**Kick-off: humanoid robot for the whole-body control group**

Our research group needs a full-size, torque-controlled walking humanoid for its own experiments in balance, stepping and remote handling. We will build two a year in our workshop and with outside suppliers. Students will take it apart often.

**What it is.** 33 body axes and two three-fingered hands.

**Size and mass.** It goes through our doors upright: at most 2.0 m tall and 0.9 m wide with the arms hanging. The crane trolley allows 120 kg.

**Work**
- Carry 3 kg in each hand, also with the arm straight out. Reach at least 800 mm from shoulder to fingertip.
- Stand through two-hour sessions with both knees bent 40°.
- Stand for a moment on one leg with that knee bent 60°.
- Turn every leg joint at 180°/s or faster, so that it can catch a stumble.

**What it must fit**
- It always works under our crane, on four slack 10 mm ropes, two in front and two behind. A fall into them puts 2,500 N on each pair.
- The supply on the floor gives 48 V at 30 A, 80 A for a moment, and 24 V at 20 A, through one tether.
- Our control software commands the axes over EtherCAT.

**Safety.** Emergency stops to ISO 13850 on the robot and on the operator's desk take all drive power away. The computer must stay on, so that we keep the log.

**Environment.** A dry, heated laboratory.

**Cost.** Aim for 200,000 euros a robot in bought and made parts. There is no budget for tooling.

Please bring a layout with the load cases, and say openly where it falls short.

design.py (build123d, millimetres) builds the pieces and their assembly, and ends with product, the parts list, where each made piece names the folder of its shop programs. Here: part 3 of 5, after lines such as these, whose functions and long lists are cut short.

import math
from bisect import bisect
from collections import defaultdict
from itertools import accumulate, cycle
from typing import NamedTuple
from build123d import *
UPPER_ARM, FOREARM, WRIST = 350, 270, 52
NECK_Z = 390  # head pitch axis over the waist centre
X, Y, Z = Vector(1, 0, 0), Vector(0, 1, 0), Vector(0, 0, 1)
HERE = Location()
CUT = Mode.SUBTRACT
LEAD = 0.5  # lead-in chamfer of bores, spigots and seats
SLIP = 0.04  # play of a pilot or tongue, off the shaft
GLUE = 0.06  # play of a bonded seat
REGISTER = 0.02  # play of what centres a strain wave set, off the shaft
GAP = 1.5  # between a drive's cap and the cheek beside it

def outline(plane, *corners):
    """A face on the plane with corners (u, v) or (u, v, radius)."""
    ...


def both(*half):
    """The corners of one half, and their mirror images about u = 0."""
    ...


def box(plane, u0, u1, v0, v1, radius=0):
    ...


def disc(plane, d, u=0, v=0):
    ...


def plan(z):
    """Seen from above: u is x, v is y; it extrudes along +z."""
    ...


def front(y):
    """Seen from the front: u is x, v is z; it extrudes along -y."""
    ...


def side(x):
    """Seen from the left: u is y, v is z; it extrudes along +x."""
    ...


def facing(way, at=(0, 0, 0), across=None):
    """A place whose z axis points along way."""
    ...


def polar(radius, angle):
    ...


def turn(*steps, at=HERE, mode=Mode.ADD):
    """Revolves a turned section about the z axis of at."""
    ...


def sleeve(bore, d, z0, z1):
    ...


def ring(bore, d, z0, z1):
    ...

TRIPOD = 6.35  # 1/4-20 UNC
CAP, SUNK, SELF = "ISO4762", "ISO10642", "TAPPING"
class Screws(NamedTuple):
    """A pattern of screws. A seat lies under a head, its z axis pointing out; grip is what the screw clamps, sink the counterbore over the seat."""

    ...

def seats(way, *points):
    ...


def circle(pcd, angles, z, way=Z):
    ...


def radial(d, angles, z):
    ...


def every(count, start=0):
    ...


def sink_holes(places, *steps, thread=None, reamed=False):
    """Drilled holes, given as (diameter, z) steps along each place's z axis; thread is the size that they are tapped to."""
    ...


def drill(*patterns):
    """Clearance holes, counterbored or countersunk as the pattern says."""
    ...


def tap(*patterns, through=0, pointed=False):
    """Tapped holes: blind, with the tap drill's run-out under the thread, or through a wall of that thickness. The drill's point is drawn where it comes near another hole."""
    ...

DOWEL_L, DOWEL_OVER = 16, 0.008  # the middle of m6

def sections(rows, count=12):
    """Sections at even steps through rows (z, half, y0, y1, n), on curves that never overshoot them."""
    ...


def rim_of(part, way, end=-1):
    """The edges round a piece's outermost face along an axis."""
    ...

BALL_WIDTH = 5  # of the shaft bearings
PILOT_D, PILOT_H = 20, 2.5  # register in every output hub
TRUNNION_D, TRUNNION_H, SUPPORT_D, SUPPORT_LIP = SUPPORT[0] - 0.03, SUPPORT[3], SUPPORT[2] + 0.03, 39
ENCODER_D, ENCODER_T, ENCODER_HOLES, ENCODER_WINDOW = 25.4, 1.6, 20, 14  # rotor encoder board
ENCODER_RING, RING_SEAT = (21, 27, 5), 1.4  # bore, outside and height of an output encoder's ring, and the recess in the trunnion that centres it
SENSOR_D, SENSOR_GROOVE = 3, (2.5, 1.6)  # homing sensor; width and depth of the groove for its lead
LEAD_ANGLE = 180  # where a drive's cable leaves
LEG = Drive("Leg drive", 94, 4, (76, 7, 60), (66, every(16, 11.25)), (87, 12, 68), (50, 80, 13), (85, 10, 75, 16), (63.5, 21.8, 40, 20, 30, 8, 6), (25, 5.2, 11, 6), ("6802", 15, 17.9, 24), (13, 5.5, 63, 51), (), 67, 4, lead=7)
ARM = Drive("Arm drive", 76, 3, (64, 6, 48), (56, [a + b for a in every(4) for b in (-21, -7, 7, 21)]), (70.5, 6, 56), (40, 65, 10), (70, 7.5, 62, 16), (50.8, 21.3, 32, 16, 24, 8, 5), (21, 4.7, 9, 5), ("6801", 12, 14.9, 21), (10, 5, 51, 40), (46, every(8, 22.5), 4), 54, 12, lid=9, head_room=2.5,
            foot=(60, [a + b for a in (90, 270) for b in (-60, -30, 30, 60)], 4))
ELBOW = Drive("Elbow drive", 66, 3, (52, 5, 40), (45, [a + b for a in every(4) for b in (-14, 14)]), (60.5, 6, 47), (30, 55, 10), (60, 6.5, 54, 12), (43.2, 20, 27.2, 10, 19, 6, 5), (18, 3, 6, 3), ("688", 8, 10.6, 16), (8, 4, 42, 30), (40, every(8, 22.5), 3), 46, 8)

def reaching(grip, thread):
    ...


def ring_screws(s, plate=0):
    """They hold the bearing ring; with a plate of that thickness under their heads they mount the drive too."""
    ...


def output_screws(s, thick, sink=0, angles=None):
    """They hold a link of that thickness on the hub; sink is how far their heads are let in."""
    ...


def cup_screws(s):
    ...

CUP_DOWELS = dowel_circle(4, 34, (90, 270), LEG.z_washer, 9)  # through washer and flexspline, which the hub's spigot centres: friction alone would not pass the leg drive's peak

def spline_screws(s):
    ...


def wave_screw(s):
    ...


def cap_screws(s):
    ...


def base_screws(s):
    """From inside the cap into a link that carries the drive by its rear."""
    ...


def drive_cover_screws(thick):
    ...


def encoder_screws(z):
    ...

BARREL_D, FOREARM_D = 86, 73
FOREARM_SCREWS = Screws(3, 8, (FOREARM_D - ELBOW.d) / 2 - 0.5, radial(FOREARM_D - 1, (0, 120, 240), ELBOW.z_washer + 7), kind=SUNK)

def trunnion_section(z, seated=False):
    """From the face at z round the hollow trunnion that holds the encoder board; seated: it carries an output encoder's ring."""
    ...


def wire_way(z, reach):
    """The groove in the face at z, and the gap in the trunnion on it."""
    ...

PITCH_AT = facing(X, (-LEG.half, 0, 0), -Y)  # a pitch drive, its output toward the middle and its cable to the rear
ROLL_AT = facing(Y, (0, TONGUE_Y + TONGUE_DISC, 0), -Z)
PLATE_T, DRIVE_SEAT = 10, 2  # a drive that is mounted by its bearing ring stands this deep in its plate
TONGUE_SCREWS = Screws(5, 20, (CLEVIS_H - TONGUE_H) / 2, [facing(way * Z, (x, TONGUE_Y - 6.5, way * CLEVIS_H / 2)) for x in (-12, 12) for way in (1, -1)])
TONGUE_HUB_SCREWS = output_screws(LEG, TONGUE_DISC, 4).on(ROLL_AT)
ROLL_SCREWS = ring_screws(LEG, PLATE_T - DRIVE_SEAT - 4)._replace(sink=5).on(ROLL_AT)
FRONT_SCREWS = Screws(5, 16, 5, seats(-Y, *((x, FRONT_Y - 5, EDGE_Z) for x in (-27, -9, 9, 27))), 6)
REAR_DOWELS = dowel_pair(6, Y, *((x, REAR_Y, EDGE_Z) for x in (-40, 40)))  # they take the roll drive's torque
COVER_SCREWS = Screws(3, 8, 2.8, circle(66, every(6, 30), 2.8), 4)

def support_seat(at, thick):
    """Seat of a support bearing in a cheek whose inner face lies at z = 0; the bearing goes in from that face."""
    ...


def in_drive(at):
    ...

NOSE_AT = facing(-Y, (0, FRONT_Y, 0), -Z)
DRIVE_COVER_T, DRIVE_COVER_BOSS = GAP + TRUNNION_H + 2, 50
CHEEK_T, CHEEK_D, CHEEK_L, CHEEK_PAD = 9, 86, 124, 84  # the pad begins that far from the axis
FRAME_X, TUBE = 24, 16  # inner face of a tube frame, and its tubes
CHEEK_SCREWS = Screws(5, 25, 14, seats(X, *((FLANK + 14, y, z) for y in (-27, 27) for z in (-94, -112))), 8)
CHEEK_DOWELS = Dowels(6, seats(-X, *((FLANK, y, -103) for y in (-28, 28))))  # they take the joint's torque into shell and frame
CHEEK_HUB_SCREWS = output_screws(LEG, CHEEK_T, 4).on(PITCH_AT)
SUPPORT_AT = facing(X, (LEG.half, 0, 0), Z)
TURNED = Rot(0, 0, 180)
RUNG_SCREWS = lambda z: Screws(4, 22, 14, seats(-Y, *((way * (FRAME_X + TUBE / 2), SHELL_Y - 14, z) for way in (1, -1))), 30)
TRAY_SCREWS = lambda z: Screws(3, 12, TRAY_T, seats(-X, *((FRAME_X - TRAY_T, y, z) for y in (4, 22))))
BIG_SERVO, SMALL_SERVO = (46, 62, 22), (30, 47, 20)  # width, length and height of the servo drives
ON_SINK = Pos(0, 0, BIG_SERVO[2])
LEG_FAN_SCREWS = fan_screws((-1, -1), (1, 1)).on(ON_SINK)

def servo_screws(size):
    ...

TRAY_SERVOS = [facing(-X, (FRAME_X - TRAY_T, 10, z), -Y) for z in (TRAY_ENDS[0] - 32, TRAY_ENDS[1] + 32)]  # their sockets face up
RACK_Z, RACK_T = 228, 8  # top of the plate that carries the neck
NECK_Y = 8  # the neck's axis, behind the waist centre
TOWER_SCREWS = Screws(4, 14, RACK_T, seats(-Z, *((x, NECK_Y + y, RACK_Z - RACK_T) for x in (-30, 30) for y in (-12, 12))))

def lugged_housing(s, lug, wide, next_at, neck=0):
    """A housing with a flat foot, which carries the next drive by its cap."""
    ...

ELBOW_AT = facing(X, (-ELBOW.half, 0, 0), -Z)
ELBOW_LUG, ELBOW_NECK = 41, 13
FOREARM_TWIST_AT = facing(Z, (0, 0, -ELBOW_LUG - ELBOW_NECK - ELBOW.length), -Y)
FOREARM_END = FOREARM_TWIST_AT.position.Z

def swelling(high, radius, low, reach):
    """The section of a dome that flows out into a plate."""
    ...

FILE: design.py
def make_elbow_housing():
    with BuildPart() as housing:
        lugged_housing(ELBOW, ELBOW_LUG, 62, in_drive(ELBOW_AT) * FOREARM_TWIST_AT, ELBOW_NECK)
    return housing.part


def forearm_section():
    top, end = ELBOW.length + ELBOW_NECK - 1, 1
    return (ELBOW.d + 0.1, end, LEAD), (FOREARM_D - 3, end), (FOREARM_D, 25), (FOREARM_D + 4, 60), (FOREARM_D + 6, top - 8), (FOREARM_D + 4, top - 2), (FOREARM_D, top), (ELBOW.d + 0.1, top, LEAD)


def make_forearm_shell():
    with BuildPart() as cone:
        turn(*forearm_section())
        drill(FOREARM_SCREWS)
        extrude(box(side(-FOREARM_D), -4.5, 4.5, ELBOW.z_lead - 5, ELBOW.z_lead + 40, 4.4), FOREARM_D, mode=CUT)  # open at the top, so that it slides past the drive's lead
    return cone.part


# ---------------------------------------------------------------- small joints of wrist and neck: a gearhead and a flat motor on the two faces of a plate
GEARHEAD_D, GEARHEAD_L, GEARHEAD_SQUARE, GEARHEAD_OUT = 38, 28, 45, 28
MOUNT_T, MOUNT_W = 8, 47
MOTOR_D, MOTOR_L, MOTOR_SHAFT, MOTOR_FLAT = 43, 19, 4, 1.5
MOTOR_SPIGOT, GEARHEAD_SPIGOT, SPIGOT_SEAT = 16, 34, 1.5  # their seats in the plate are bored in one set-up
HOME_R, HOME_GAP = 21.2, 0.7  # a homing sensor beside the gearhead sees the edge of the link on its flange
MOTOR_Z = GEARHEAD_L + MOUNT_T
CUP_END = 2 * GEARHEAD_L + MOUNT_T - GAP
SMALL_HALF = (CUP_END + GAP) / 2
GEARHEAD_SCREWS = Screws(3, 16, MOUNT_T + 3, circle(52, every(4, 45), GEARHEAD_L - 3, -Z))
MOTOR_SCREWS = Screws(3, 12, MOUNT_T - SPIGOT_SEAT, circle(22, every(3), GEARHEAD_L + SPIGOT_SEAT, -Z))


def small_output_screws(thick, sink=0, angles=every(6, 30)):
    return Screws(3, reaching(thick - sink, 4), thick - sink, circle(20, angles, sink - thick, -Z), sink and sink + 1)


def make_gearhead_case():
    with BuildPart() as case:
        turn((GEARHEAD_OUT + 0.2, 1.5), (GEARHEAD_D, 1.5, 1), (GEARHEAD_D, GEARHEAD_L - 3), (GEARHEAD_OUT + 0.2, GEARHEAD_L - 3))
        extrude(box(plan(GEARHEAD_L), -GEARHEAD_SQUARE / 2, GEARHEAD_SQUARE / 2, -GEARHEAD_SQUARE / 2, GEARHEAD_SQUARE / 2, 3), -3)
        extrude(disc(plan(GEARHEAD_L), GEARHEAD_OUT + 0.2), -3, mode=CUT)
        turn(*sleeve(GEARHEAD_OUT - 3, GEARHEAD_OUT + 0.2, 10.1, 11.9))
        turn((GEARHEAD_OUT + 0.2, GEARHEAD_L), (GEARHEAD_SPIGOT - REGISTER, GEARHEAD_L), (GEARHEAD_SPIGOT - REGISTER, GEARHEAD_L + SPIGOT_SEAT - 0.2, 0.3), (GEARHEAD_OUT + 0.2, GEARHEAD_L + SPIGOT_SEAT - 0.2))
        drill(GEARHEAD_SCREWS)
    return case.part


def make_gearhead_output():
    with BuildPart() as flange:  # with the flexspline; it runs on the gearhead's own four-point bearing
        d = GEARHEAD_OUT
        turn((0, 0), (d, 0, LEAD), (d, 10), (d - 3.2, 10), (d - 3.2, 12), (d, 12), (d, 24), (d - 1.4, 24), (d - 1.4, 14), (0, 14))
        tap(small_output_screws(1), through=7)
    return flange.part


def make_gearhead_input():
    with BuildPart() as plug:
        turn(*sleeve(MOTOR_SHAFT + GLUE, GEARHEAD_OUT - 1.6, 17, 24))
        extrude(box(plan(17), MOTOR_FLAT + GLUE / 2, MOTOR_SHAFT, -MOTOR_SHAFT, MOTOR_SHAFT), 7)
    return plug.part


def make_flat_stator():
    with BuildPart() as stator:
        turn((MOTOR_SHAFT + 0.1, MOTOR_Z - 2), (MOTOR_SPIGOT - REGISTER, MOTOR_Z - 2, 0.3), (MOTOR_SPIGOT - REGISTER, MOTOR_Z), (MOTOR_D, MOTOR_Z), (MOTOR_D, MOTOR_Z + 3), (36, MOTOR_Z + 3), (36, MOTOR_Z + 14), (MOTOR_SHAFT + 0.1, MOTOR_Z + 14))
        tap(MOTOR_SCREWS, through=6)
    return stator.part


def make_flat_rotor():
    end = MOTOR_Z + MOTOR_L
    with BuildPart() as rotor:
        turn((0, 17), (MOTOR_SHAFT, 17), (MOTOR_SHAFT, end - 3), (37, end - 3), (37, MOTOR_Z + 4), (MOTOR_D - 1, MOTOR_Z + 4), (MOTOR_D - 1, end, 1), (8, end), (8, CUP_END - 6), (0, CUP_END - 6))
        extrude(box(plan(17), MOTOR_FLAT, MOTOR_SHAFT, -MOTOR_SHAFT, MOTOR_SHAFT), 8, mode=CUT)
    return rotor.part


def make_sensor_ring():
    with BuildPart() as holder:
        extrude(disc(plan(4), GEARHEAD_D + 4), 7)
        extrude(box(plan(4), -HOME_R - 4, 0, -4, 4, 2), 7)
        extrude(disc(plan(4), GEARHEAD_D + 0.3), 7, mode=CUT)
        extrude(box(plan(4), -HOME_R - SENSOR_D / 2 - 0.05, 0, -SENSOR_D / 2 - 0.05, SENSOR_D / 2 + 0.05, SENSOR_D / 2), 7, mode=CUT)
    return holder.part


def make_gearhead_sensor():
    return ring(0, SENSOR_D, HOME_GAP, HOME_GAP + 12)


def make_motor_cup():
    with BuildPart() as cup:
        turn(*trunnion_section(CUP_END), (ENCODER_WINDOW, MOTOR_Z), (MOUNT_W, MOTOR_Z), (MOUNT_W, CUP_END, 1))
        extrude(box(plan(MOTOR_Z), -MOUNT_W / 2 - 0.3, MOUNT_W / 2 + 0.3, -MOUNT_W / 2 - 0.3, MOUNT_W / 2 + 0.3, 5), 6)
        turn((0, MOTOR_Z), (MOTOR_D + SLIP + 0.6, MOTOR_Z), (MOTOR_D + SLIP, MOTOR_Z + 0.3), (MOTOR_D + SLIP, CUP_END - 5), (0, CUP_END - 5), mode=CUT)  # centred on the motor's flange
        tap(GEARHEAD_SCREWS, through=6)
        tap(encoder_screws(CUP_END), through=5)
        wire_way(CUP_END, MOUNT_W)
        extrude(box(plan(MOTOR_Z), -MOUNT_W, 0, -2.7, 2.7), 5.4, mode=CUT)  # open at the mouth, for the motor's lead
    return cup.part


def motor_mount(*places):
    """The holes of a plate that carries a gearhead and its motor."""
    for at in places:
        turn((0, GEARHEAD_L), (GEARHEAD_SPIGOT, GEARHEAD_L), (GEARHEAD_SPIGOT, GEARHEAD_L + SPIGOT_SEAT), (MOTOR_SPIGOT, GEARHEAD_L + SPIGOT_SEAT), (MOTOR_SPIGOT, MOTOR_Z), (0, MOTOR_Z), at=at, mode=CUT)
        drill(GEARHEAD_SCREWS.on(at), MOTOR_SCREWS.on(at))


# ---------------------------------------------------------------- wrist
AT_WRIST = Pos(0, 0, -FOREARM)
WRIST_BEND_AT = facing(-X, (SMALL_HALF, 0, 0), -Z)
WRIST_TILT_AT = facing(Y, (0, -SMALL_HALF, -WRIST), X)
WRIST_CUP_L, WRIST_CUP_BORE, WRIST_FLOOR, WRIST_BOSS, PRONG_T = 54, 52, 7, (20, 4), 6
WRIST_HUB_SCREWS = output_screws(ELBOW, WRIST_FLOOR, 3).on(FOREARM_TWIST_AT)
PRONG_TOP = FOREARM_END - 30
PRONG_SCREWS, DOME_SCREWS = (Screws(4, 12, grip, seats(X, *((SMALL_HALF + grip, 0, PRONG_TOP - z) for z in (7, 18.5))), kind=SUNK).on(at) for grip, at in ((PRONG_T + 0.8, HERE), (PRONG_T - 0.2, TURNED)))
PRONG_HUB_SCREWS = small_output_screws(PRONG_T + 1, 3).on(AT_WRIST * WRIST_BEND_AT)
DOME_AT = AT_WRIST * facing(-X, (-SMALL_HALF, 0, 0), Z)
HAND_SENSOR = (45, -44, -60)  # diameter, top and bottom
HAND_HUB_SCREWS = small_output_screws(6, 3).on(Pos(0, 0, WRIST) * WRIST_TILT_AT)
BRACKET_SENSOR_SCREWS = Screws(3, 8, 3, circle(34, every(4, 45), HAND_SENSOR[1] + 3), 4)
PALM_SCREWS = Screws(3, 10, 5, circle(34, (90, 180, 270), HAND_SENSOR[2] - 5, -Z), 30)

def wrist_cup_section():
    floor, end = FOREARM_END - WRIST_FLOOR - WRIST_BOSS[1], FOREARM_END - WRIST_CUP_L
    return ((0, FOREARM_END + PILOT_H), (PILOT_D - SLIP, FOREARM_END + PILOT_H, LEAD), (PILOT_D - SLIP, FOREARM_END), (FOREARM_D - 3, FOREARM_END), (FOREARM_D + 1, end + 16), (FOREARM_D + 1, end), (WRIST_CUP_BORE, end), (WRIST_CUP_BORE, floor), (0, floor))


def make_wrist_cup():
    end = FOREARM_END - WRIST_CUP_L
    with BuildPart() as cup:
        turn(*wrist_cup_section())
        turn(*sleeve(WRIST_BOSS[0], WRIST_CUP_BORE, FOREARM_END - WRIST_FLOOR - WRIST_BOSS[1], FOREARM_END - WRIST_FLOOR), mode=CUT)
        for turned in (HERE, TURNED):
            extrude(turned * outline(side(-50), (13, end), (13, end + 14, 30), (40, FOREARM_END - 4), (40, end)), 100, mode=CUT)
            extrude(turned * box(plan(end), SMALL_HALF, 50, -30, 30), PRONG_TOP - end, mode=CUT)
        tap(PRONG_SCREWS, DOME_SCREWS, through=7)
        drill(WRIST_HUB_SCREWS)
    return cup.part


def make_wrist_prong():
    z = -FOREARM
    with BuildPart() as prong:
        extrude(outline(side(SMALL_HALF), *both((13, PRONG_TOP, 3), (12, PRONG_TOP - 26, 30), (8, z + 38, 30), (19, z + 8, 20), (19, z - 19, 18.9))), PRONG_T + 1)
        fillet(rim_of(prong, Axis.X), 2)
        drill(PRONG_SCREWS, PRONG_HUB_SCREWS)
    return prong.part


def make_wrist_dome():
    z = -FOREARM
    with BuildPart() as dome:
        revolve(DOME_AT * swelling(19, 46, PRONG_T, 110), Axis.Z.located(DOME_AT))
        extrude(outline(side(-SMALL_HALF), *both((13, PRONG_TOP, 3), (13, z + 52, 24), (37, z + 20, 34), (37, z - 37, 36.9))), -25, mode=Mode.INTERSECT)
        support_seat(DOME_AT, TRUNNION_H + 2)
        drill(DOME_SCREWS)
        sink_holes([DOME_AT * s for s in circle(56, every(6, 30), 0)], (4.5, 20), (4.5, 0))  # vents
    return dome.part


def make_wrist_block():
    half, web = MOUNT_W / 2, WRIST - MOUNT_W - 1
    with BuildPart() as block:
        extrude(outline(side(-MOUNT_T / 2), *both((half, half, 5), (half, -WRIST / 2))), MOUNT_T)
        extrude(outline(front(MOUNT_T / 2), *both((half, -WRIST / 2), (half, -WRIST - half, 5))), MOUNT_T)
        extrude(box(plan(-WRIST / 2 - web / 2), -half, half, -half, half), web)
        motor_mount(WRIST_BEND_AT, WRIST_TILT_AT)
    return block.part


def make_hand_bracket():
    top = HAND_SENSOR[1] + 7
    with BuildPart() as bracket:
        extrude(outline(front(-SMALL_HALF), *both((17, 17, 16.9), (22, top + 6, 20), (22, HAND_SENSOR[1]))), 6)
        extrude(outline(plan(top), *both((22, -SMALL_HALF), (22, 22, 21.9))), -7)
        drill(HAND_HUB_SCREWS, BRACKET_SENSOR_SCREWS)
    return bracket.part


def make_hand_sensor():
    d, top, low = HAND_SENSOR
    with BuildPart() as sensor:
        turn((0, low), (d - 3, low), (d - 3, low + 3), (d, low + 3), (d, top, LEAD), (0, top))
        tap(BRACKET_SENSOR_SCREWS, PALM_SCREWS, through=6.5)
    return sensor.part


# ---------------------------------------------------------------- hand. A finger hangs along -z from its first knuckle and curls toward -x
FINGER_W, KNUCKLE_R, TONGUE_W, FINGER_PLAY = 20, 8, 10, 0.3
PHALANX = (42, 32, 32)
PIN_D, PIN_HOLE, LINK_T = 2, 2.1, 1  # the knuckles' pins are bonded
LINK_Y, LINK_W, LINK_EYE = FINGER_W / 2 + 0.1, 3, 4.6  # a coupler lies on each flank: its inner face, its width, and its eyes
PIN_HEAD_Y, CLIP = LINK_Y + LINK_T + 0.1, (1.5, 4, 0.4)  # the couplers' pins go right through; groove, outside and thickness of their clips, DIN 6799
ROD_X, LEVER = -7, 35  # the actuator's line, and how far the lever lies below the knuckle when the finger is straight
FULL_CURL = 2 * LEVER
GUIDE, ROD_PIN = (-11, -8.2, 13.5), 18  # front and lower edge of the cheeks that guide the rod's pin, and the room that the phalanx leaves them; the pin's length
BASE_L, BASE_BACK, SWING_Z = 64, 9, 50
ACTUATOR = (10, 16, 60)  # its square, and its ends along z
LINK_ENDS = (((-1.5, 8.5), (4.5, 3)), ((-3.5, 12), (4.5, 3)))  # each coupler's pins, from the knuckles at its two ends
SERVO, HORN = (20, 34, 23), (16, 3)  # width, length, height; horn's diameter and height
SERVO_LEAD, SERVO_WINDOW = (-18, 0, -HORN[1] - SERVO[2]), (8, 12)  # where a servo's own lead leaves it, and the window in the palm that lets its plug through
SERVO_PLAY = 0.5  # of a servo in its printed pocket, along and across; its screws draw it against one wall
HORN_AT = facing(-X, (BASE_BACK, 0, SWING_Z), Z)
HORN_SCREWS = Screws(2, 8, 5.5, circle(11, (0, 180), 5.5), 8)
SERVO_SCREWS = Screws(2, 8, 3, seats(Y, *((x, SERVO[0] / 2 + 3, -HORN[1] - SERVO[2] / 2) for x in (-18, 2))))
SERVO_OVER = Pos(0, 0, -2 * HORN[1] - SERVO[2]) * Rot(180, 0, 0)  # the same holes in its other side
ACTUATOR_SCREW = Screws(2, 8, BASE_L - ACTUATOR[2], seats(Z, (ROD_X, 0, BASE_L)))
TOUCH, TOUCH_AT = (18, 18, 0.8), facing((PHALANX[2], 0, -1), (KNUCKLE_R - 0.6, 0, -0.6 * PHALANX[2]), Y)  # on the back of each fingertip
HEEL_Z, FINGER_Y = HAND_SENSOR[2] - 28, 13
PALM_Y, THUMB_X = FINGER_Y + SERVO[0] / 2 + 3, -32
FINGERS = [Pos(-3, y, HEEL_Z - 2 - BASE_L) for y in (FINGER_Y, -FINGER_Y)]
THUMB = Pos(THUMB_X, -8, HEEL_Z - BASE_BACK - 2.5) * facing(Y, across=Z) * Pos(0, 0, -SWING_Z)
SERVO_SIDES = (1, -1, -1)
WEDGE_SCREWS = Screws(2.9, 13, 4, seats(Y, *((x, PALM_Y + 4, HEEL_Z + 10) for x in (-28, -10))), kind=SELF)
PALM_BACK, HAND_BOARD, HAND_BOARD_RISE = 35, (36, 48, 1.6), 3  # the board with the digits' fuses lies on the back of the palm
HAND_BOARD_AT = facing(X, (PALM_BACK + HAND_BOARD_RISE, 0, HEEL_Z - 11), Z)
HAND_BOARD_SCREWS = Screws(2.9, 13, HAND_BOARD[2], seats(Z, *((14, y, HAND_BOARD[2]) for y in (-20, 20))), kind=SELF)
HAND_INLET, HAND_ROWS, HAND_COLUMNS = 12.5, {"servo": -1, "actuator": -7.5, "touch": -14}, (-15, 0, 15)  # the places of its sockets: a column for each digit
PAD_AT, PAD = facing(Vector(-1, 0, -1.2), (-50, 0, HEEL_Z - 54), Y), (46, 46, 5)


def knuckle(y0, y1, z, radius=KNUCKLE_R, mode=Mode.ADD):
    extrude(disc(front(y1), 2 * radius, 0, z), y1 - y0, mode=mode)


def pin_holes(d, *points):
    sink_holes(seats(Y, *((x, FINGER_W / 2, z) for x, z in points)), (d, 0), (d, -FINGER_W))


def fork_end(z, way):
    """A knuckle with two cheeks, open toward way along z."""
    half = TONGUE_W / 2 + FINGER_PLAY
    knuckle(-FINGER_W / 2, FINGER_W / 2, z)
    extrude(box(front(half), -20, 20, z + way * 12, z - way * (KNUCKLE_R + 1)), 2 * half, mode=CUT)
    pin_holes(PIN_HOLE, (0, z))


def tongue_end(z, way):
    knuckle(-TONGUE_W / 2, TONGUE_W / 2, z, KNUCKLE_R - 1)
    extrude(box(front(TONGUE_W / 2), -5, KNUCKLE_R - 1, z, z - way * 16), TONGUE_W)
    pin_holes(PIN_D + 0.2, (0, z))
    if way < 0:  # the next bone's coupler pin swings in this notch
        x, up = LINK_ENDS[0][1]
        extrude(box(front(TONGUE_W / 2), x - 1.4, KNUCKLE_R + 2, z - KNUCKLE_R, z + up + 1.5, 1.2), TONGUE_W, mode=CUT)


def make_finger_base():
    half, wide, slot, travel = FINGER_W / 2, ACTUATOR[0] / 2 + 0.1, PIN_D / 2 + 0.1, -ROD_X * math.tan(math.radians(LEVER))
    with BuildPart() as base:
        extrude(outline(front(half), (BASE_BACK, 0), (BASE_BACK, BASE_L, 2), (ROD_X - 5, BASE_L, 2), (ROD_X - 5, 14), (*GUIDE[:2], 3), (0, GUIDE[1]), (0, 0)), FINGER_W)
        extrude(box(front(half), ROD_X - 7, ROD_X, ACTUATOR[1], ACTUATOR[1] + 14, 1), FINGER_W)  # a strap over the actuator
        for way in (1, -1):  # bevelled, so that the thumb goes in past the fingers
            extrude(outline(side(-20), (way * (half + 1), BASE_L - 5.5), (way * (half + 1), BASE_L + 1), (way * (half - 5.5), BASE_L + 1)), 40, mode=CUT)
        fork_end(0, -1)
        extrude(box(front(TONGUE_W / 2 + FINGER_PLAY), -20, 0, 0, 14), TONGUE_W + 2 * FINGER_PLAY, mode=CUT)
        extrude(box(front(wide), ROD_X - wide, ROD_X + wide, 0, ACTUATOR[2]), 2 * wide, mode=CUT)
        extrude(box(front(half), ROD_X - slot, ROD_X + slot, -travel - slot, travel + slot, slot - 0.01), FINGER_W, mode=CUT)  # these slots take the lever's side force off the rod
        pin_holes(PIN_HOLE, LINK_ENDS[0][0])
        drill(HORN_SCREWS.on(HORN_AT), ACTUATOR_SCREW)
    return base.part


def make_proximal():
    half, end, lever = FINGER_W / 2, -PHALANX[0], Rot(0, -LEVER, 0)
    with BuildPart() as bone:
        extrude(outline(front(half), (KNUCKLE_R, -9.5), (KNUCKLE_R, end + 9), (-5, end + 9), (-KNUCKLE_R, end + 13), (-KNUCKLE_R, -20), (0, -9.5)), FINGER_W)
        knuckle(-half, half, 0, GUIDE[2], CUT)
        extrude(lever * box(front(TONGUE_W / 2), -11.5, 0, -3.5, 3.5, 3), TONGUE_W)
        tongue_end(0, 1)
        tongue_end(end, -1)
        extrude(box(front(2.3), -14, ROD_X + 3.3, -9, 12), 4.6, mode=CUT)  # room for the rod
        extrude(lever * disc(front(2.3), 8, -7.8), 4.6, mode=CUT)  # and for its eye
        extrude(lever * box(front(half), -9.9, -5.8, -1.08, 1.08, 1.07), FINGER_W, mode=CUT)
        extrude(box(side(KNUCKLE_R), -6, 6, end + 17, -17, 2), -8, mode=CUT)
        x, z = LINK_ENDS[1][0]
        pin_holes(PIN_HOLE, (x, end + z))
    return bone.part


def make_middle():
    half, end = FINGER_W / 2, -PHALANX[1]
    with BuildPart() as bone:
        extrude(outline(front(half), (KNUCKLE_R, 0), (KNUCKLE_R, end + 9.5), (0, end + 9.5), (-KNUCKLE_R, end + 17), (-3, -KNUCKLE_R - 1), (0, 0)), FINGER_W)
        fork_end(0, 1)
        tongue_end(end, -1)
        extrude(box(side(KNUCKLE_R), -6, 6, end + 13, -12, 2), -6, mode=CUT)
        pin_holes(PIN_HOLE, LINK_ENDS[0][1])
    return bone.part


def make_distal():
    half, gap, end = FINGER_W / 2, TONGUE_W / 2 + FINGER_PLAY, -PHALANX[2]
    with BuildPart() as bone:
        extrude(outline(front(half), (KNUCKLE_R, 0), (KNUCKLE_R - 1, end, 3), (0, end), (0, -KNUCKLE_R - 2), (-3, -KNUCKLE_R - 1), (0, 0)), FINGER_W)
        fork_end(0, 1)
        extrude(box(front(gap), -KNUCKLE_R, 0, end, 0), 2 * gap, mode=CUT)  # the fork is open toward the pad
        pin_holes(PIN_HOLE, LINK_ENDS[1][1])
    return bone.part


def make_finger_pad():
    end = -PHALANX[2]
    with BuildPart() as pad:
        extrude(outline(front(FINGER_W / 2 + 1), (0, -KNUCKLE_R - 4), (0, end), (7, end), (7, end - 5, 2), (-12, end - 5, 7), (-12, -KNUCKLE_R - 8, 3)), FINGER_W + 2)
    return pad.part


def make_touch_sensor():
    wide, long, thick = TOUCH
    with BuildPart() as sensor:  # its foil, which runs on under the pad, is not drawn
        extrude(box(plan(0), -wide / 2, wide / 2, -long / 2, long / 2, 1), thick)
        extrude(box(plan(thick), -3, 3, -3, 3), 1)
    return sensor.part


def coupler_length(k):
    (x0, z0), (x1, z1) = LINK_ENDS[k]
    return math.hypot(x1 - x0, z1 - z0 - PHALANX[k])


def make_coupler(k):
    with BuildPart() as link:
        with BuildSketch():
            with Locations((coupler_length(k) / 2, 0)):
                Rectangle(coupler_length(k), LINK_W)
            with Locations((0, 0), (coupler_length(k), 0)):
                Circle(LINK_EYE / 2)
                Circle(PIN_D / 2 + 0.1, mode=CUT)
        extrude(amount=LINK_T)
    return link.part


def make_headed_pin():
    groove, start, end = CLIP[0], -2 * PIN_HEAD_Y, -2 * PIN_HEAD_Y - CLIP[2] - 0.05
    with BuildPart() as pin:
        turn((0, 0.8), (3.6, 0.8, 0.3), (3.6, 0), (PIN_D, 0), (PIN_D, start), (groove, start), (groove, end), (PIN_D, end), (PIN_D, end - 0.65, 0.2), (0, end - 0.65))
    return pin.part


def make_clip():
    groove, d, thick = CLIP
    with BuildPart() as clip:
        turn(*sleeve(groove, d, 0, thick))
        extrude(box(plan(0), 0, d, -0.43 * groove, 0.43 * groove), thick, mode=CUT)
    return clip.part


def make_dowel(length):
    with BuildPart() as pin:
        turn((0, 0), (PIN_D, 0, 0.2), (PIN_D, length, 0.2), (0, length))
    return pin.part


def make_actuator_case():
    half = ACTUATOR[0] / 2
    with BuildPart() as case:
        extrude(box(plan(ACTUATOR[1]), ROD_X - half, ROD_X + half, -half, half, 1), ACTUATOR[2] - ACTUATOR[1])
        extrude(disc(plan(ACTUATOR[1]), 3.9, ROD_X), 22, mode=CUT)
        tap(ACTUATOR_SCREW, through=5)
    return case.part


def make_actuator_rod():
    with BuildPart() as rod:
        extrude(disc(plan(1.8), 3.8, ROD_X), 29)
        extrude(disc(front(2), 5.6, ROD_X), 4)
        pin_holes(PIN_D + GLUE, (ROD_X, 0))
    return rod.part


def servo_room(play=0):
    wide, long, _ = SERVO
    return box(plan(-HORN[1]), 10 - long - play / 2, 10 + play / 2, -(wide + play) / 2, (wide + play) / 2, 2)


def make_servo_case():
    with BuildPart() as case:
        extrude(servo_room(), -SERVO[2])
        extrude(disc(plan(-HORN[1]), 6.1), -6, mode=CUT)
        tap(SERVO_SCREWS.on(HERE, SERVO_OVER), through=6)
    return case.part


def make_servo_horn():
    with BuildPart() as horn:
        turn((0, 0), (HORN[0], 0), (HORN[0], 0.2 - HORN[1]), (6, 0.2 - HORN[1]), (6, -HORN[1] - 6), (0, -HORN[1] - 6))
        tap(HORN_SCREWS, through=HORN[1])
    return horn.part


def palm_servo_screws(digit, way):
    return SERVO_SCREWS.on(digit * HORN_AT * (HERE if way > 0 else SERVO_OVER))


def make_palm():
    top, wide, edge, (u, v) = HAND_SENSOR[2], PALM_Y, THUMB_X - SERVO[0] / 2 - 3, SERVO_WINDOW
    with BuildPart() as palm:
        extrude(outline(plan(top), (22, -wide, 4), (22, wide, 4), (edge, wide, 10), (edge, -38, 5), (-14, -38, 5)), HEEL_Z - top)
        extrude(outline(front(wide), (9, top), (22, top), (PALM_BACK, top - 18, 8), (PALM_BACK, HEEL_Z - 46, 6), (22, HEEL_Z - 62), (9, HEEL_Z - 62)), 2 * wide)
        for digit, way in zip((*FINGERS, THUMB), SERVO_SIDES):
            extrude(digit * HORN_AT * Pos(0, -way * SERVO_PLAY / 2, 2) * servo_room(SERVO_PLAY), -SERVO[2] - 2, mode=CUT)
            drill(palm_servo_screws(digit, way))
            extrude(digit * HORN_AT * Pos(SERVO_LEAD) * box(plan(0), -u / 2, u / 2, -v / 2, v / 2, 1), -8, mode=CUT)
        for seat in HAND_BOARD_SCREWS.seats:
            extrude(HAND_BOARD_AT * disc(plan(0), 7, seat.position.X, seat.position.Y), -HAND_BOARD_RISE - 2)
        extrude(HAND_BOARD_AT * box(plan(0), -HAND_BOARD[0] / 2, 2 - HAND_BOARD[0] / 2, -HAND_BOARD[1] / 2, HAND_BOARD[1] / 2), -HAND_BOARD_RISE)  # the board's far edge rests on this rib
        drill(PALM_SCREWS)
        tap(WEDGE_SCREWS, HAND_BOARD_SCREWS.on(HAND_BOARD_AT))
    return palm.part


def make_palm_wedge():
    y = PALM_Y
    foot = [(PAD_AT * Pos(0, v, 0)).position for v in (-PAD[1] / 2 - 1, PAD[1] / 2 + 1)]
    low, high = sorted(foot, key=lambda p: p.Z)
    with BuildPart() as wedge:  # stands between thumb and fingers, and carries the palm's pad
        extrude(outline(front(y), (low.X, low.Z), (high.X, high.Z), (-58, HEEL_Z - 27, 4), (-22, HEEL_Z - 27, 2), (-22, low.Z + 8)), y + PAD[0] / 2 + 1)
        extrude(outline(front(y + 4), (-36, HEEL_Z + 18, 4), (-3, HEEL_Z + 18, 4), (-22, HEEL_Z - 12, 6), (-22, HEEL_Z - 56, 3), (-50, HEEL_Z - 40, 6)), 4)
        drill(WEDGE_SCREWS)
    return wedge.part


def make_palm_pad():
    with BuildPart() as pad:
        extrude(box(plan(0), -PAD[0] / 2, PAD[0] / 2, -PAD[1] / 2, PAD[1] / 2, 4), PAD[2])
    return pad.part


# ---------------------------------------------------------------- neck and head
NECK_FOOT = 36  # the neck's hub, under the pitch axis
NECK_YAW_AT = facing(-Z, (0, 0, -NECK_FOOT), -Y)
AT_NECK = Pos(0, NECK_Y, NECK_Z)
GUARD, GUARD_AT = (70, 40, 3), facing(-Y, (0, NECK_Y - MOUNT_W / 2, NECK_Z - NECK_FOOT - GEARHEAD_L - 22), X)  # the grille before the neck's motor
GUARD_SCREWS = Screws(3, 8, GUARD[2], seats(Z, *((x, -8, GUARD[2]) for x in (-31.5, 31.5))))
NECK_HUB_SCREWS = small_output_screws(6, 0, (60, 120, 240, 300)).on(NECK_YAW_AT)
HEAD_PITCH_AT = facing(-X, (SMALL_HALF, 0, 0), -Y)
HEAD_X, HEAD_CHEEK_T = 46, 5
HEAD_DECK, HEAD_DECK_T = 39, 8
HEAD_HUB_SCREWS = small_output_screws(HEAD_X + HEAD_CHEEK_T - SMALL_HALF, 4).on(HEAD_PITCH_AT)
HEAD_SUPPORT_AT = facing(-X, (-SMALL_HALF, 0, 0), Z)
HEAD_CHEEK_SCREWS = Screws(2.9, 13, HEAD_CHEEK_T, seats(X, *((HEAD_X + HEAD_CHEEK_T, y, HEAD_DECK + HEAD_DECK_T / 2) for y in (-24, 24))), kind=SELF)
FACE_Y, BEZEL, DISPLAY = -116, (130, 82, 20), (121, 76, 6)
BEZEL_AT = facing(-Y, (0, FACE_Y + BEZEL[2], HEAD_DECK + HEAD_DECK_T - BEZEL[1] / 2), X)
BEZEL_SCREWS = Screws(2.9, 13, 4, seats(Z, *((x, BEZEL[1] / 2 - 8, 4) for x in (-30, 30))), kind=SELF)
CAMERAS = [Pos(way * 30, FACE_Y + 40, HEAD_DECK + HEAD_DECK_T) for way in (1, -1)]
CAMERA_SCREW = Screws(TRIPOD, 12.7, HEAD_DECK_T, seats(-Z, (0, 30, -HEAD_DECK_T)))  # into the 1/4-20 tripod socket of ISO 1222
SPEAKER_AT, SPEAKER = facing(Vector(0, -1, 0.1), (0, 44, 132), X), (118, 28)
HELMET_Y, HELMET_Z, HELMET_DOME = -23, 135, (82, 104, 84)  # centre and half axes of the crown
HELMET_SKIRT = [(HEAD_DECK + HEAD_DECK_T, 66, -119, 50, 4.4), (78, 73, -122, 66, 3.8), (108, 80, -126, 78, 3.2)]
HELMET_WALL = 3.5
HELMET_SCREWS = Screws(2.9, 13, 4, seats(Z, *((x, FACE_Y + 11, HEAD_DECK + HEAD_DECK_T + 4) for x in (-48, 48))), kind=SELF)


def make_neck_tower():
    top, half = NECK_Z - NECK_FOOT - GEARHEAD_L, MOUNT_W / 2
    with BuildPart() as tower:
        extrude(outline(front(NECK_Y + half), *both((35, RACK_Z), (35, top - 6, 6), (half + 6, top))), MOUNT_W)
        extrude(outline(front(NECK_Y + half), *both((25.5, RACK_Z), (25.5, top - 60, 20), (28, top - 50, 20), (28, top - MOUNT_T, 3.2))), MOUNT_W, mode=CUT)
        motor_mount(AT_NECK * NECK_YAW_AT)
        tap(TOWER_SCREWS, GUARD_SCREWS.on(GUARD_AT))
    return tower.part


def make_neck_guard():
    wide, high, thick = GUARD
    with BuildPart() as guard:
        extrude(box(plan(0), -wide / 2, wide / 2, -high / 2, high / 2, 4), thick)
        extrude(box(plan(0), -26, 26, -high, high), 0.8, mode=CUT)  # clears the motor's cup
        with BuildSketch():
            with GridLocations(5, 5, 10, 7):
                Rectangle(3.2, 3.2)
        extrude(amount=thick, mode=CUT)
        drill(GUARD_SCREWS)
    return guard.part


def make_neck_block():
    half = MOUNT_W / 2
    with BuildPart() as block:
        extrude(outline(side(-MOUNT_T / 2), *both((half, half, 5), (half, -NECK_FOOT))), MOUNT_T)
        extrude(box(plan(-NECK_FOOT), -18, 18, -half, half, 3), 6)
        motor_mount(HEAD_PITCH_AT)
        drill(NECK_HUB_SCREWS)
    return block.part


def head_cheek(boss, way=1):
    top = HEAD_DECK + HEAD_DECK_T
    extrude(outline(side(way * HEAD_X), (30, top, 4), (36, -12, 30), (8, -36, 16), (-30, -24, 40), (FACE_Y + 21, -35, 2), (FACE_Y + 21, -21, 2), (-46, 2, 30), (-40, top, 4)), way * HEAD_CHEEK_T)
    extrude(boss, way * (HEAD_X - SMALL_HALF))
    drill(HEAD_CHEEK_SCREWS.on(HERE if way > 0 else TURNED))


def make_head_drive_cheek():
    with BuildPart() as plate:
        head_cheek(outline(side(SMALL_HALF), (-16, -16, 15.9), (10, -16, 16), (32, 16, 3), (-16, 16, 15.9)))  # the boss's lobe passes the homing sensor
        drill(HEAD_HUB_SCREWS)
    return plate.part


def make_head_bearing_cheek():
    with BuildPart() as plate:
        head_cheek(disc(side(-SMALL_HALF), 48), -1)
        support_seat(HEAD_SUPPORT_AT, TRUNNION_H + 2)
    return plate.part


def make_head_frame():
    top = HEAD_DECK + HEAD_DECK_T
    rest = [(SPEAKER_AT * Pos(0, v, 0)).position for v in (-62, 26)]
    with BuildPart() as frame:
        extrude(box(plan(HEAD_DECK), -HEAD_X, HEAD_X, FACE_Y + BEZEL[2], 34, 3), HEAD_DECK_T)
        extrude(box(plan(HEAD_DECK - 6), -38, 38, FACE_Y + BEZEL[2], FACE_Y + BEZEL[2] + 14), 6)
        extrude(outline(side(-22), (20, top), (rest[0].Y, rest[0].Z), (rest[1].Y, rest[1].Z), (rest[1].Y + 7, rest[1].Z - 2), (52, rest[0].Z - 12, 30), (34, top)), 44)
        extrude(box(plan(HEAD_DECK), -9, 9, -60, -10, 6), HEAD_DECK_T, mode=CUT)
        tap(HEAD_CHEEK_SCREWS.on(HERE, TURNED), BEZEL_SCREWS.on(BEZEL_AT))
        drill(CAMERA_SCREW.on(*CAMERAS))
    return frame.part


def make_display_bezel():
    wide, high, deep = BEZEL
    with BuildPart() as bezel:
        extrude(outline(plan(0), *both((wide / 2, high / 2, 3), (wide / 2 - 3, -high / 2, 3))), deep)
        extrude(box(plan(4), -DISPLAY[0] / 2 - 0.2, DISPLAY[0] / 2 + 0.2, -DISPLAY[1] / 2 - 0.2, DISPLAY[1] / 2 + 0.2), deep, mode=CUT)
        for way in (1, -1):
            extrude(box(plan(4), way * 42, way * 61, -39, 39), deep - DISPLAY[2] - 5)
        extrude(box(plan(4), -6, 6, 20, 39), deep - DISPLAY[2] - 5)
        extrude(box(plan(0), -20, 20, -20, 4, 4), 4, mode=CUT)
        drill(BEZEL_SCREWS)
        tap(HELMET_SCREWS.on(in_drive(BEZEL_AT)))
    return bezel.part


def make_display():
    with BuildPart() as panel:
        extrude(box(plan(BEZEL[2] - 1), -DISPLAY[0] / 2, DISPLAY[0] / 2, -DISPLAY[1] / 2, DISPLAY[1] / 2), -DISPLAY[2])
        for x in (-1, 1):  # the screws of its own frame
            for y in (-1, 1):
                turn((1.2, 0), (3.8, 0), (3.8, 0.8, 0.3), (1.2, 0.8), at=Pos(x * (DISPLAY[0] / 2 - 3.5), y * (DISPLAY[1] / 2 - 3.5), BEZEL[2] - 1))
    return panel.part


def make_camera():
    with BuildPart() as camera:
        extrude(box(front(0), -15, 15, 0, 47, 5), -78)
        extrude(box(side(-15), 14, 40, 12, 38, 2), 0.6, mode=CUT)  # status display
        tap(CAMERA_SCREW, through=6)
    return camera.part


def make_camera_lens():
    with BuildPart() as lens:
        turn((0, 0), (29, 0), (29, 10, 1.5), (19, 10), (17, 8), (0, 9.5), at=facing(-Y, (0, 0, 31)))
    return lens.part


def make_speaker():
    d, high = SPEAKER
    with BuildPart() as speaker:
        turn((0, 0), (d - 16, 0), (d, 10), (d, high - 8), (d - 14, high - 2), (d - 34, high - 1), (d - 36, high - 2), (30, high), (0, high))
    return speaker.part


def helmet_rows(wall=0):
    (half, deep, high), y, z = (size - wall for size in HELMET_DOME), HELMET_Y, HELMET_Z
    skirt = [(at - bool(wall), wide - wall, y0 + wall, y1 - wall, n) for at, wide, y0, y1, n in HELMET_SKIRT]
    return skirt + [(z + up * high, out * half, y - out * deep, y + out * deep, 2 + 0.6 * out**4) for out, up in (polar(1, a) for a in (0, 18, 36, 54, 72, 87))]


def make_helmet():
    top, crest = HEAD_DECK + HEAD_DECK_T, 17
    with BuildPart() as helmet:
        loft(sections(helmet_rows(), 20))
        extrude(outline(side(-100), (-102, 30), (-98, 58, 20), (-72, 82, 60), (100, 126), (100, 30)), 200, mode=CUT)  # open under the ears and the nape
        for way in (1, -1):  # open each side of the crest
            extrude(outline(side(way * crest), (-150, 113), (-106, 115, 20), (-78, 100, 12), (18, 130, 44), (12, 196, 40), (-34, 240), (-150, 240)), way * 80, mode=CUT)
        extrude(outline(side(-crest - 1), (-150, 113), (-106, 114.5), (-104, 160), (-150, 152)), 2 * crest + 2, mode=CUT)
        extrude(outline(front(-84), *both((55, top + 7, 4), (64, 90, 8), (38, 108, 40), (0, 98, 40))), 60, mode=CUT)  # eyes
        loft(sections(helmet_rows(HELMET_WALL), 20), mode=CUT)
        extrude(outline(plan(top), *both((54, FACE_Y + 16, 3), (54, FACE_Y + 6, 3), (36, FACE_Y))), 4)
        drill(HELMET_SCREWS)
    return helmet.part

CROUCH = (-21, 39)  # hip pitch and knee
POSE = {"girdle": (16, 35), "shoulder pitch": (7, 7), "shoulder roll": (-4, -4), "arm twist": (-22, -26), "elbow": (116, 110), "forearm twist": (-47, -33), "wrist bend": (6, 18), "wrist tilt": (10, 30),
        "thumb swing": (-42, -48)}
WAIST_POSE, NECK_POSE = (0, 3, 0), (-3, -3)
FINGER_CURL, THUMB_CURL = 6, 38

# ---------------------------------------------------------------- putting it together
RATIO = 100
RATING = {LEG.name: (87, 335), ARM.name: (50, 105), ELBOW.name: (24, 54), "Gearhead": (5, 11)}  # N m at the joint: all day, and for a moment; the leg's reducer bears 204 at every step, and its peak only in a catch
PLACES, BODIES = defaultdict(list), defaultdict(list)
JOINTS, JOINS, COUPLES, LOOPS, DRIVES, CABLES, TOOLS, LINKS, CAPS, HOMED = [], [], [], [], [], [], [], {}, {}, set()
SAME_Y, SAME_X, SAME_Z = HERE, Rot(0, 0, 180), Rot(180, 0, 0)  # the plane about which a piece is its own mirror image


class Link:
    """A body and its frame. A right limb (hand -1) takes the left one's places mirrored."""

    def __init__(self, name, frame, hand=1):
        self.name, self.frame, self.hand = name, frame, hand

    def point(self, *at):
        x, y, z = Vector(*at)
        return (self.frame * Pos(self.hand * x, y, z)).position

    def way(self, along):
        return self.point(along) - self.frame.position

    def at(self, place, same=SAME_Y):
        if self.hand > 0:
            return self.frame * place
        inner = Plane(place)
        return facing(self.way(inner.z_dir), self.point(inner.origin), self.way(inner.x_dir)) * same

    def moved(self, place):
        return Link(self.name, self.at(place, SAME_X), self.hand)

    def unmirrored(self):
        return Link(self.name, self.frame)

    def side(self, name):
        return f"{'Left' if self.hand > 0 else 'Right'} {name}"

    def add(self, piece, place=HERE, same=SAME_Y):
        PLACES[piece].append(self.at(place, same))
        BODIES[self.name].append(copy := f"{piece}-{len(PLACES[piece])}")
        return copy

    def step(self, copies, way=Z, travel=130):
        return {"put": copies if isinstance(copies, list) else [copies], "from": self.way(way), "travel": travel}

    def put(self, piece, place=HERE, way=Z, travel=130, same=SAME_Y):
        return self.step(self.add(piece, place, same), way, travel)

    def fit(self, name, steps, way=Z, travel=130):
        """Builds a group aside, and puts it in."""
        return [{"group": name, "steps": steps}, self.step(f"@{name}", way, travel)]

    def screw(self, *patterns, travel=0):
        ways = defaultdict(list)
        for s in patterns:
            for seat in s.seats:
                piece = {CAP: "Cap screw M{}x{}", SUNK: "Countersunk screw M{}x{}", SELF: "Tapping screw {}x{}"}[s.kind].format(s.d, s.length)
                ways[tuple(round(v, 6) for v in Plane(seat).z_dir), travel or s.length + s.sink + 2].append(self.add(piece, seat))
        return [self.step(copies, Vector(way), far) for (way, far), copies in ways.items()]

    def dowel(self, piece, *patterns):
        """Presses the pins into the last copy of that piece."""
        ways = defaultdict(list)
        for s in patterns:
            for seat, kind in zip(s.seats, cycle(s.kinds)):
                ways[tuple(round(v, 6) for v in Plane(seat).z_dir)].append(pin := self.add(f"{kind} pin {s.d}x{DOWEL_L}", seat * Pos(0, 0, s.rise - DOWEL_L)))
                join("press", pin, piece)
        return [self.step(copies, Vector(way), DOWEL_L) for way, copies in ways.items()]

    def hinge(self, name, at, axis, span=None, angle=0, **more):
        x, y, z = axis
        frame = self.moved(Pos(at)).frame * Location((0, 0, 0), (x, self.hand * y, self.hand * z), angle)
        JOINTS.append({"name": name, "type": "hinge", "on": self.name, "moves": name, "at": self.point(at), "axis": self.way(axis) * self.hand, **({"range": [v - angle for v in span]} if span else {}), **more})
        return LINKS.setdefault(name, Link(name, frame, self.hand))


def last(piece):
    return f"{piece}-{len(PLACES[piece])}"


def join(how, *pieces):
    JOINS.append([*(p if p[-1].isdigit() and "-" in p else last(p) for p in pieces), how])


def bearing(name, outer, inner, place, way):
    return outer.step([outer.add(f"{name} outer ring", place), inner.add(f"{name} inner ring", place)], way)


def motor(joint, fixed, size, speed):
    """The rotor's own hinge in a joint whose housing is on the link fixed."""
    axis = next(j for j in JOINTS if j["name"] == joint)
    JOINTS.append({"name": f"{joint} rotor", "type": "hinge", "on": fixed.name, "moves": f"{joint} rotor", "at": fixed.frame.position, "axis": axis["axis"]})
    COUPLES.append({"follows": f"{joint} rotor", "drive": joint, "ratio": -RATIO if axis["on"] == fixed.name else RATIO, "unit": True})
    DRIVES.append({"joint": joint, "rated": RATING[size][0], "peak": RATING[size][1], "speed": speed})
    return Link(f"{joint} rotor", fixed.frame, fixed.hand)


def encoder(link, z):
    return [link.put("Encoder board", Pos(0, 0, z + ENCODER_T) * Rot(0, 180, 0)), *link.screw(encoder_screws(z))]


def drive(s, joint, fixed, out, at, speed, housing=None, hub=None, mounted=False, homing=True, grommet=True):
    """Builds a drive between the links fixed and out. Gives the steps of its body, those of its cap, and the screws that join the two."""
    fixed, out, n = fixed.moved(at), out.moved(at), s.name
    rotor, ball = motor(joint, fixed, n, speed), f"Bearing {s.ball[0]}"
    shell = fixed.add(housing or f"{n} housing")
    body = [fixed.step(shell), bearing(f"{n} output bearing", fixed, out, HERE, -Z), fixed.put(f"{n} bearing ring", way=-Z), fixed.put(f"{n} seal", way=-Z), *([] if mounted else fixed.screw(ring_screws(s))),
            out.put(**hub or {"piece": f"{n} hub"}, way=-Z), *(out.dowel(f"{n} hub", CUP_DOWELS) if s is LEG else ()), out.put(f"{n} hub washer"), out.put(f"{n} flexspline"), *out.screw(cup_screws(s)), fixed.put(f"{n} circular spline")]
    spindle = [fixed.put(f"{n} carrier"), bearing(ball, fixed, rotor, Pos(0, 0, s.z_ball), Z), rotor.put(f"{n} shaft"), rotor.put(f"{n} wave generator", way=-Z), rotor.put(f"{n} end screw", wave_screw(s).seats[0], -Z), rotor.put(f"{n} rotor")]
    join("press", f"{ball} outer ring", f"{n} carrier")
    join("press", f"{ball} inner ring", f"{n} shaft")
    spindle += [bearing(ball, fixed, rotor, Pos(0, 0, s.z_rear_ball), Z), rotor.put("Encoder magnet", Pos(0, 0, s.z_rear_ball + BALL_WIDTH - 1))]
    body += [*fixed.fit(f"{joint} spindle", spindle), *fixed.screw(spline_screws(s)), fixed.step([fixed.add(f"{n} stator"), fixed.add(f"{n} windings")])]
    if homing:
        body.append(fixed.put(f"{n} homing sensor", radial(s.d, [LEAD_ANGLE], s.z_sensor)[0], -X, 30))
        join("glue", f"{n} homing sensor", shell)
        HOMED.add(joint)
    if grommet:
        piece = "Lead grommet" if s is LEG else "Small lead grommet"
        body.append(fixed.put(piece, facing(X, (0.5 - s.d / 2, 0, s.z_lead), Z), Z, 14))
        join("glue", piece, shell)
    cap = [fixed.put(f"{n} cap"), *encoder(fixed, s.length)]
    for how, a, b in (("press", f"{n} seal", f"{n} bearing ring"), ("press", f"{ball} inner ring", f"{n} shaft"), ("glue", f"{n} rotor", f"{n} shaft"), ("glue", "Encoder magnet", f"{n} shaft"), ("glue", f"{n} stator", shell)):
        join(how, a, b)
    COUPLES[-1]["between"] = [last(f"{n} wave generator"), last(f"{n} flexspline")]
    DRIVES[-1]["by"] = [last(f"{n} stator"), last(f"{n} rotor")]
    LINKS[f"{joint} drive"], CAPS[joint] = fixed, last(f"{n} cap")
    return body, cap, fixed.screw(cap_screws(s))


def closed_drive(s, joint, fixed, out, at, speed, **more):
    body, cap, screws = drive(s, joint, fixed, out, at, speed, **more)
    return [*body, *fixed.moved(at).fit(f"{joint} cap", cap), *screws]


def drive_by_its_cap(s, joint, fixed, out, at, speed):
    body, cap, screws = drive(s, joint, fixed, out, at, speed)
    here = fixed.moved(at)
    return [*here.fit(f"{joint} cap", cap, -Z), *here.screw(base_screws(s))], [*here.fit(f"{joint} drive", body, -Z), *screws]


def covered(link, at, hood=False):
    here = link.moved(at)
    return [here.put("Ankle hood") if hood else here.put("Drive cover", travel=20), *here.screw(drive_cover_screws(DRIVE_COVER_T + hood))]


def small_drive(joint, fixed, out, at, speed, clock=0):
    """Motor and gearhead go on the plate that is there."""
    fixed, out = fixed.moved(at), out.moved(at)
    rotor = motor(joint, fixed, "Gearhead", speed)
    steps = [fixed.step([fixed.add("Flat motor stator"), rotor.add("Flat motor rotor")], travel=60), *fixed.screw(MOTOR_SCREWS), rotor.put("Encoder magnet", Pos(0, 0, CUP_END - 6), travel=20),
             *fixed.fit(f"{joint} cup", [fixed.put("Motor cup"), *encoder(fixed, CUP_END)], travel=60), fixed.step([fixed.add("Gearhead case"), out.add("Gearhead output", Rot(0, 0, clock)), rotor.add("Gearhead input")], -Z, 40), *fixed.screw(GEARHEAD_SCREWS)]
    steps += [fixed.put("Sensor ring", way=-Z, travel=14), fixed.put("Gearhead homing sensor", Pos(-HOME_R, 0, 0), -Z, 14)]
    for a, b in (("Encoder magnet", "Flat motor rotor"), ("Gearhead input", "Flat motor rotor"), ("Sensor ring", "Gearhead case"), ("Gearhead homing sensor", "Sensor ring")):
        join("glue", a, b)
    COUPLES[-1]["between"] = [last("Gearhead input"), last("Gearhead output")]
    DRIVES[-1]["by"] = [last("Flat motor stator"), last("Flat motor rotor")]
    LINKS[f"{joint} drive"], CAPS[joint] = fixed, last("Motor cup")
    return steps


def support_bearing(link, inner, trunnion, at):
    """The bearing on the trunnion of the link inner. Its outer ring floats in the cheek, which comes off with its screws alone."""
    step = bearing("Support bearing", link.moved(at), inner.moved(at), HERE, Z)
    join("glue", "Support bearing inner ring", trunnion)
    return {**step, "travel": 12}

def supported(piece, link, inner, trunnion, at, same=SAME_Y):
    return [support_bearing(link, inner, trunnion, at), link.moved(at).step(link.add(piece, same=same), travel=50)]


def output_encoder(link, inner, at, trunnion, thick, cover=True):
    seat = link.moved(at * Pos(0, 0, thick))
    ring_step = inner.moved(at).put("Output encoder ring", Pos(0, 0, TRUNNION_H + thick - CHEEK_T - RING_SEAT), travel=20)
    join("glue", "Output encoder ring", trunnion)
    if not cover:
        return ring_step
    steps = [seat.put("Bearing cover"), seat.put("Output encoder reader", way=-Z)]
    join("glue", "Output encoder reader", "Bearing cover")
    return [ring_step, *seat.fit(f"{link.name} {len(PLACES['Bearing cover'])} cover", steps, travel=20), *seat.screw(COVER_SCREWS)]


def gimbal(name, bracket, cross, limb, upturned, speeds, plate="Rear plate", hood=False):
    """A roll drive on its plate, and the pitch drive that it carries. Gives the steps, and the pitch drive's cap."""
    frame, tongue = bracket.moved(upturned), cross.moved(upturned)
    roll = closed_drive(LEG, f"{name} roll", frame, tongue, ROLL_AT, speeds[0], mounted=True)
    roll += [*covered(frame, ROLL_AT, hood), frame.put(plate, way=-Y, same=SAME_X), *frame.screw(ROLL_SCREWS), tongue.moved(ROLL_AT).put("Cross tongue", way=-Z), *tongue.screw(TONGUE_HUB_SCREWS)]
    pitch = closed_drive(LEG, f"{name} pitch", cross, limb, PITCH_AT, speeds[1], housing="Cross housing", homing=False)
    return [*roll, *cross.fit(f"{name} cross", pitch, -Y), *cross.screw(TONGUE_SCREWS)], last("Leg drive cap")


def front_plate(frame, nose, housing):
    """Closes a gimbal once its rear plate is on the bridge."""
    return [*supported("Front plate", frame, nose, housing, NOSE_AT, SAME_X), *frame.screw(FRONT_SCREWS), *output_encoder(frame, nose, NOSE_AT, housing, PLATE_T)]


def pinned_cheek(limb, piece, turned=HERE):
    steps = [limb.put(piece, turned), *limb.dowel(piece, CHEEK_DOWELS.on(turned))]
    return [*limb.fit(f"{piece.lower()} {len(PLACES[piece])}", steps, Plane(turned).x_dir, 40), *limb.screw(CHEEK_SCREWS.on(turned))]


def straddle(name, limb, inner, cap, group):
    """Closes the limb's two cheeks over the drive in group; the drive cheek is there."""
    return [*limb.fit(name, group, X, 150), *limb.screw(CHEEK_HUB_SCREWS), support_bearing(limb, inner, cap, SUPPORT_AT), *pinned_cheek(limb, "Bearing cheek"), *output_encoder(limb, inner, SUPPORT_AT, cap, CHEEK_T)]


def servo(link, piece, size, place, fan=False):
    here = link.moved(place)
    steps = [here.put(piece, travel=40), *here.screw(servo_screws(size))]
    if fan:
        steps += [here.put("Fan", ON_SINK, travel=20), *here.screw(LEG_FAN_SCREWS)]
    return steps


def leg_frames(link, name, rung):
    """Both tube frames; the left one carries the servo drives, their fans toward the robot's right."""
    plain, centre = link.unmirrored(), FRAME_X + TUBE / 2
    tray = plain.moved(Pos(0, 0, rung))
    loaded = [plain.put(f"{name} frame", Pos(centre, 0, 0)), tray.put("Servo tray", way=-X), *tray.screw(TRAY_SCREWS(0)), *(step for at in TRAY_SERVOS for step in servo(tray, "Leg servo drive", BIG_SERVO, at, True))]
    return [*plain.fit(f"{link.name} frame", loaded, X), plain.put(f"{name} frame", Pos(-centre, 0, 0), -X), *plain.screw(RUNG_SCREWS(rung))]


def onto_dowels(steps, way):
    """The group's last move is along its dowels."""
    group, put = steps
    return [group, {"put": put["put"], "path": [way * (REAR_DOWELS.rise + 2), put["from"] * put["travel"]]}]
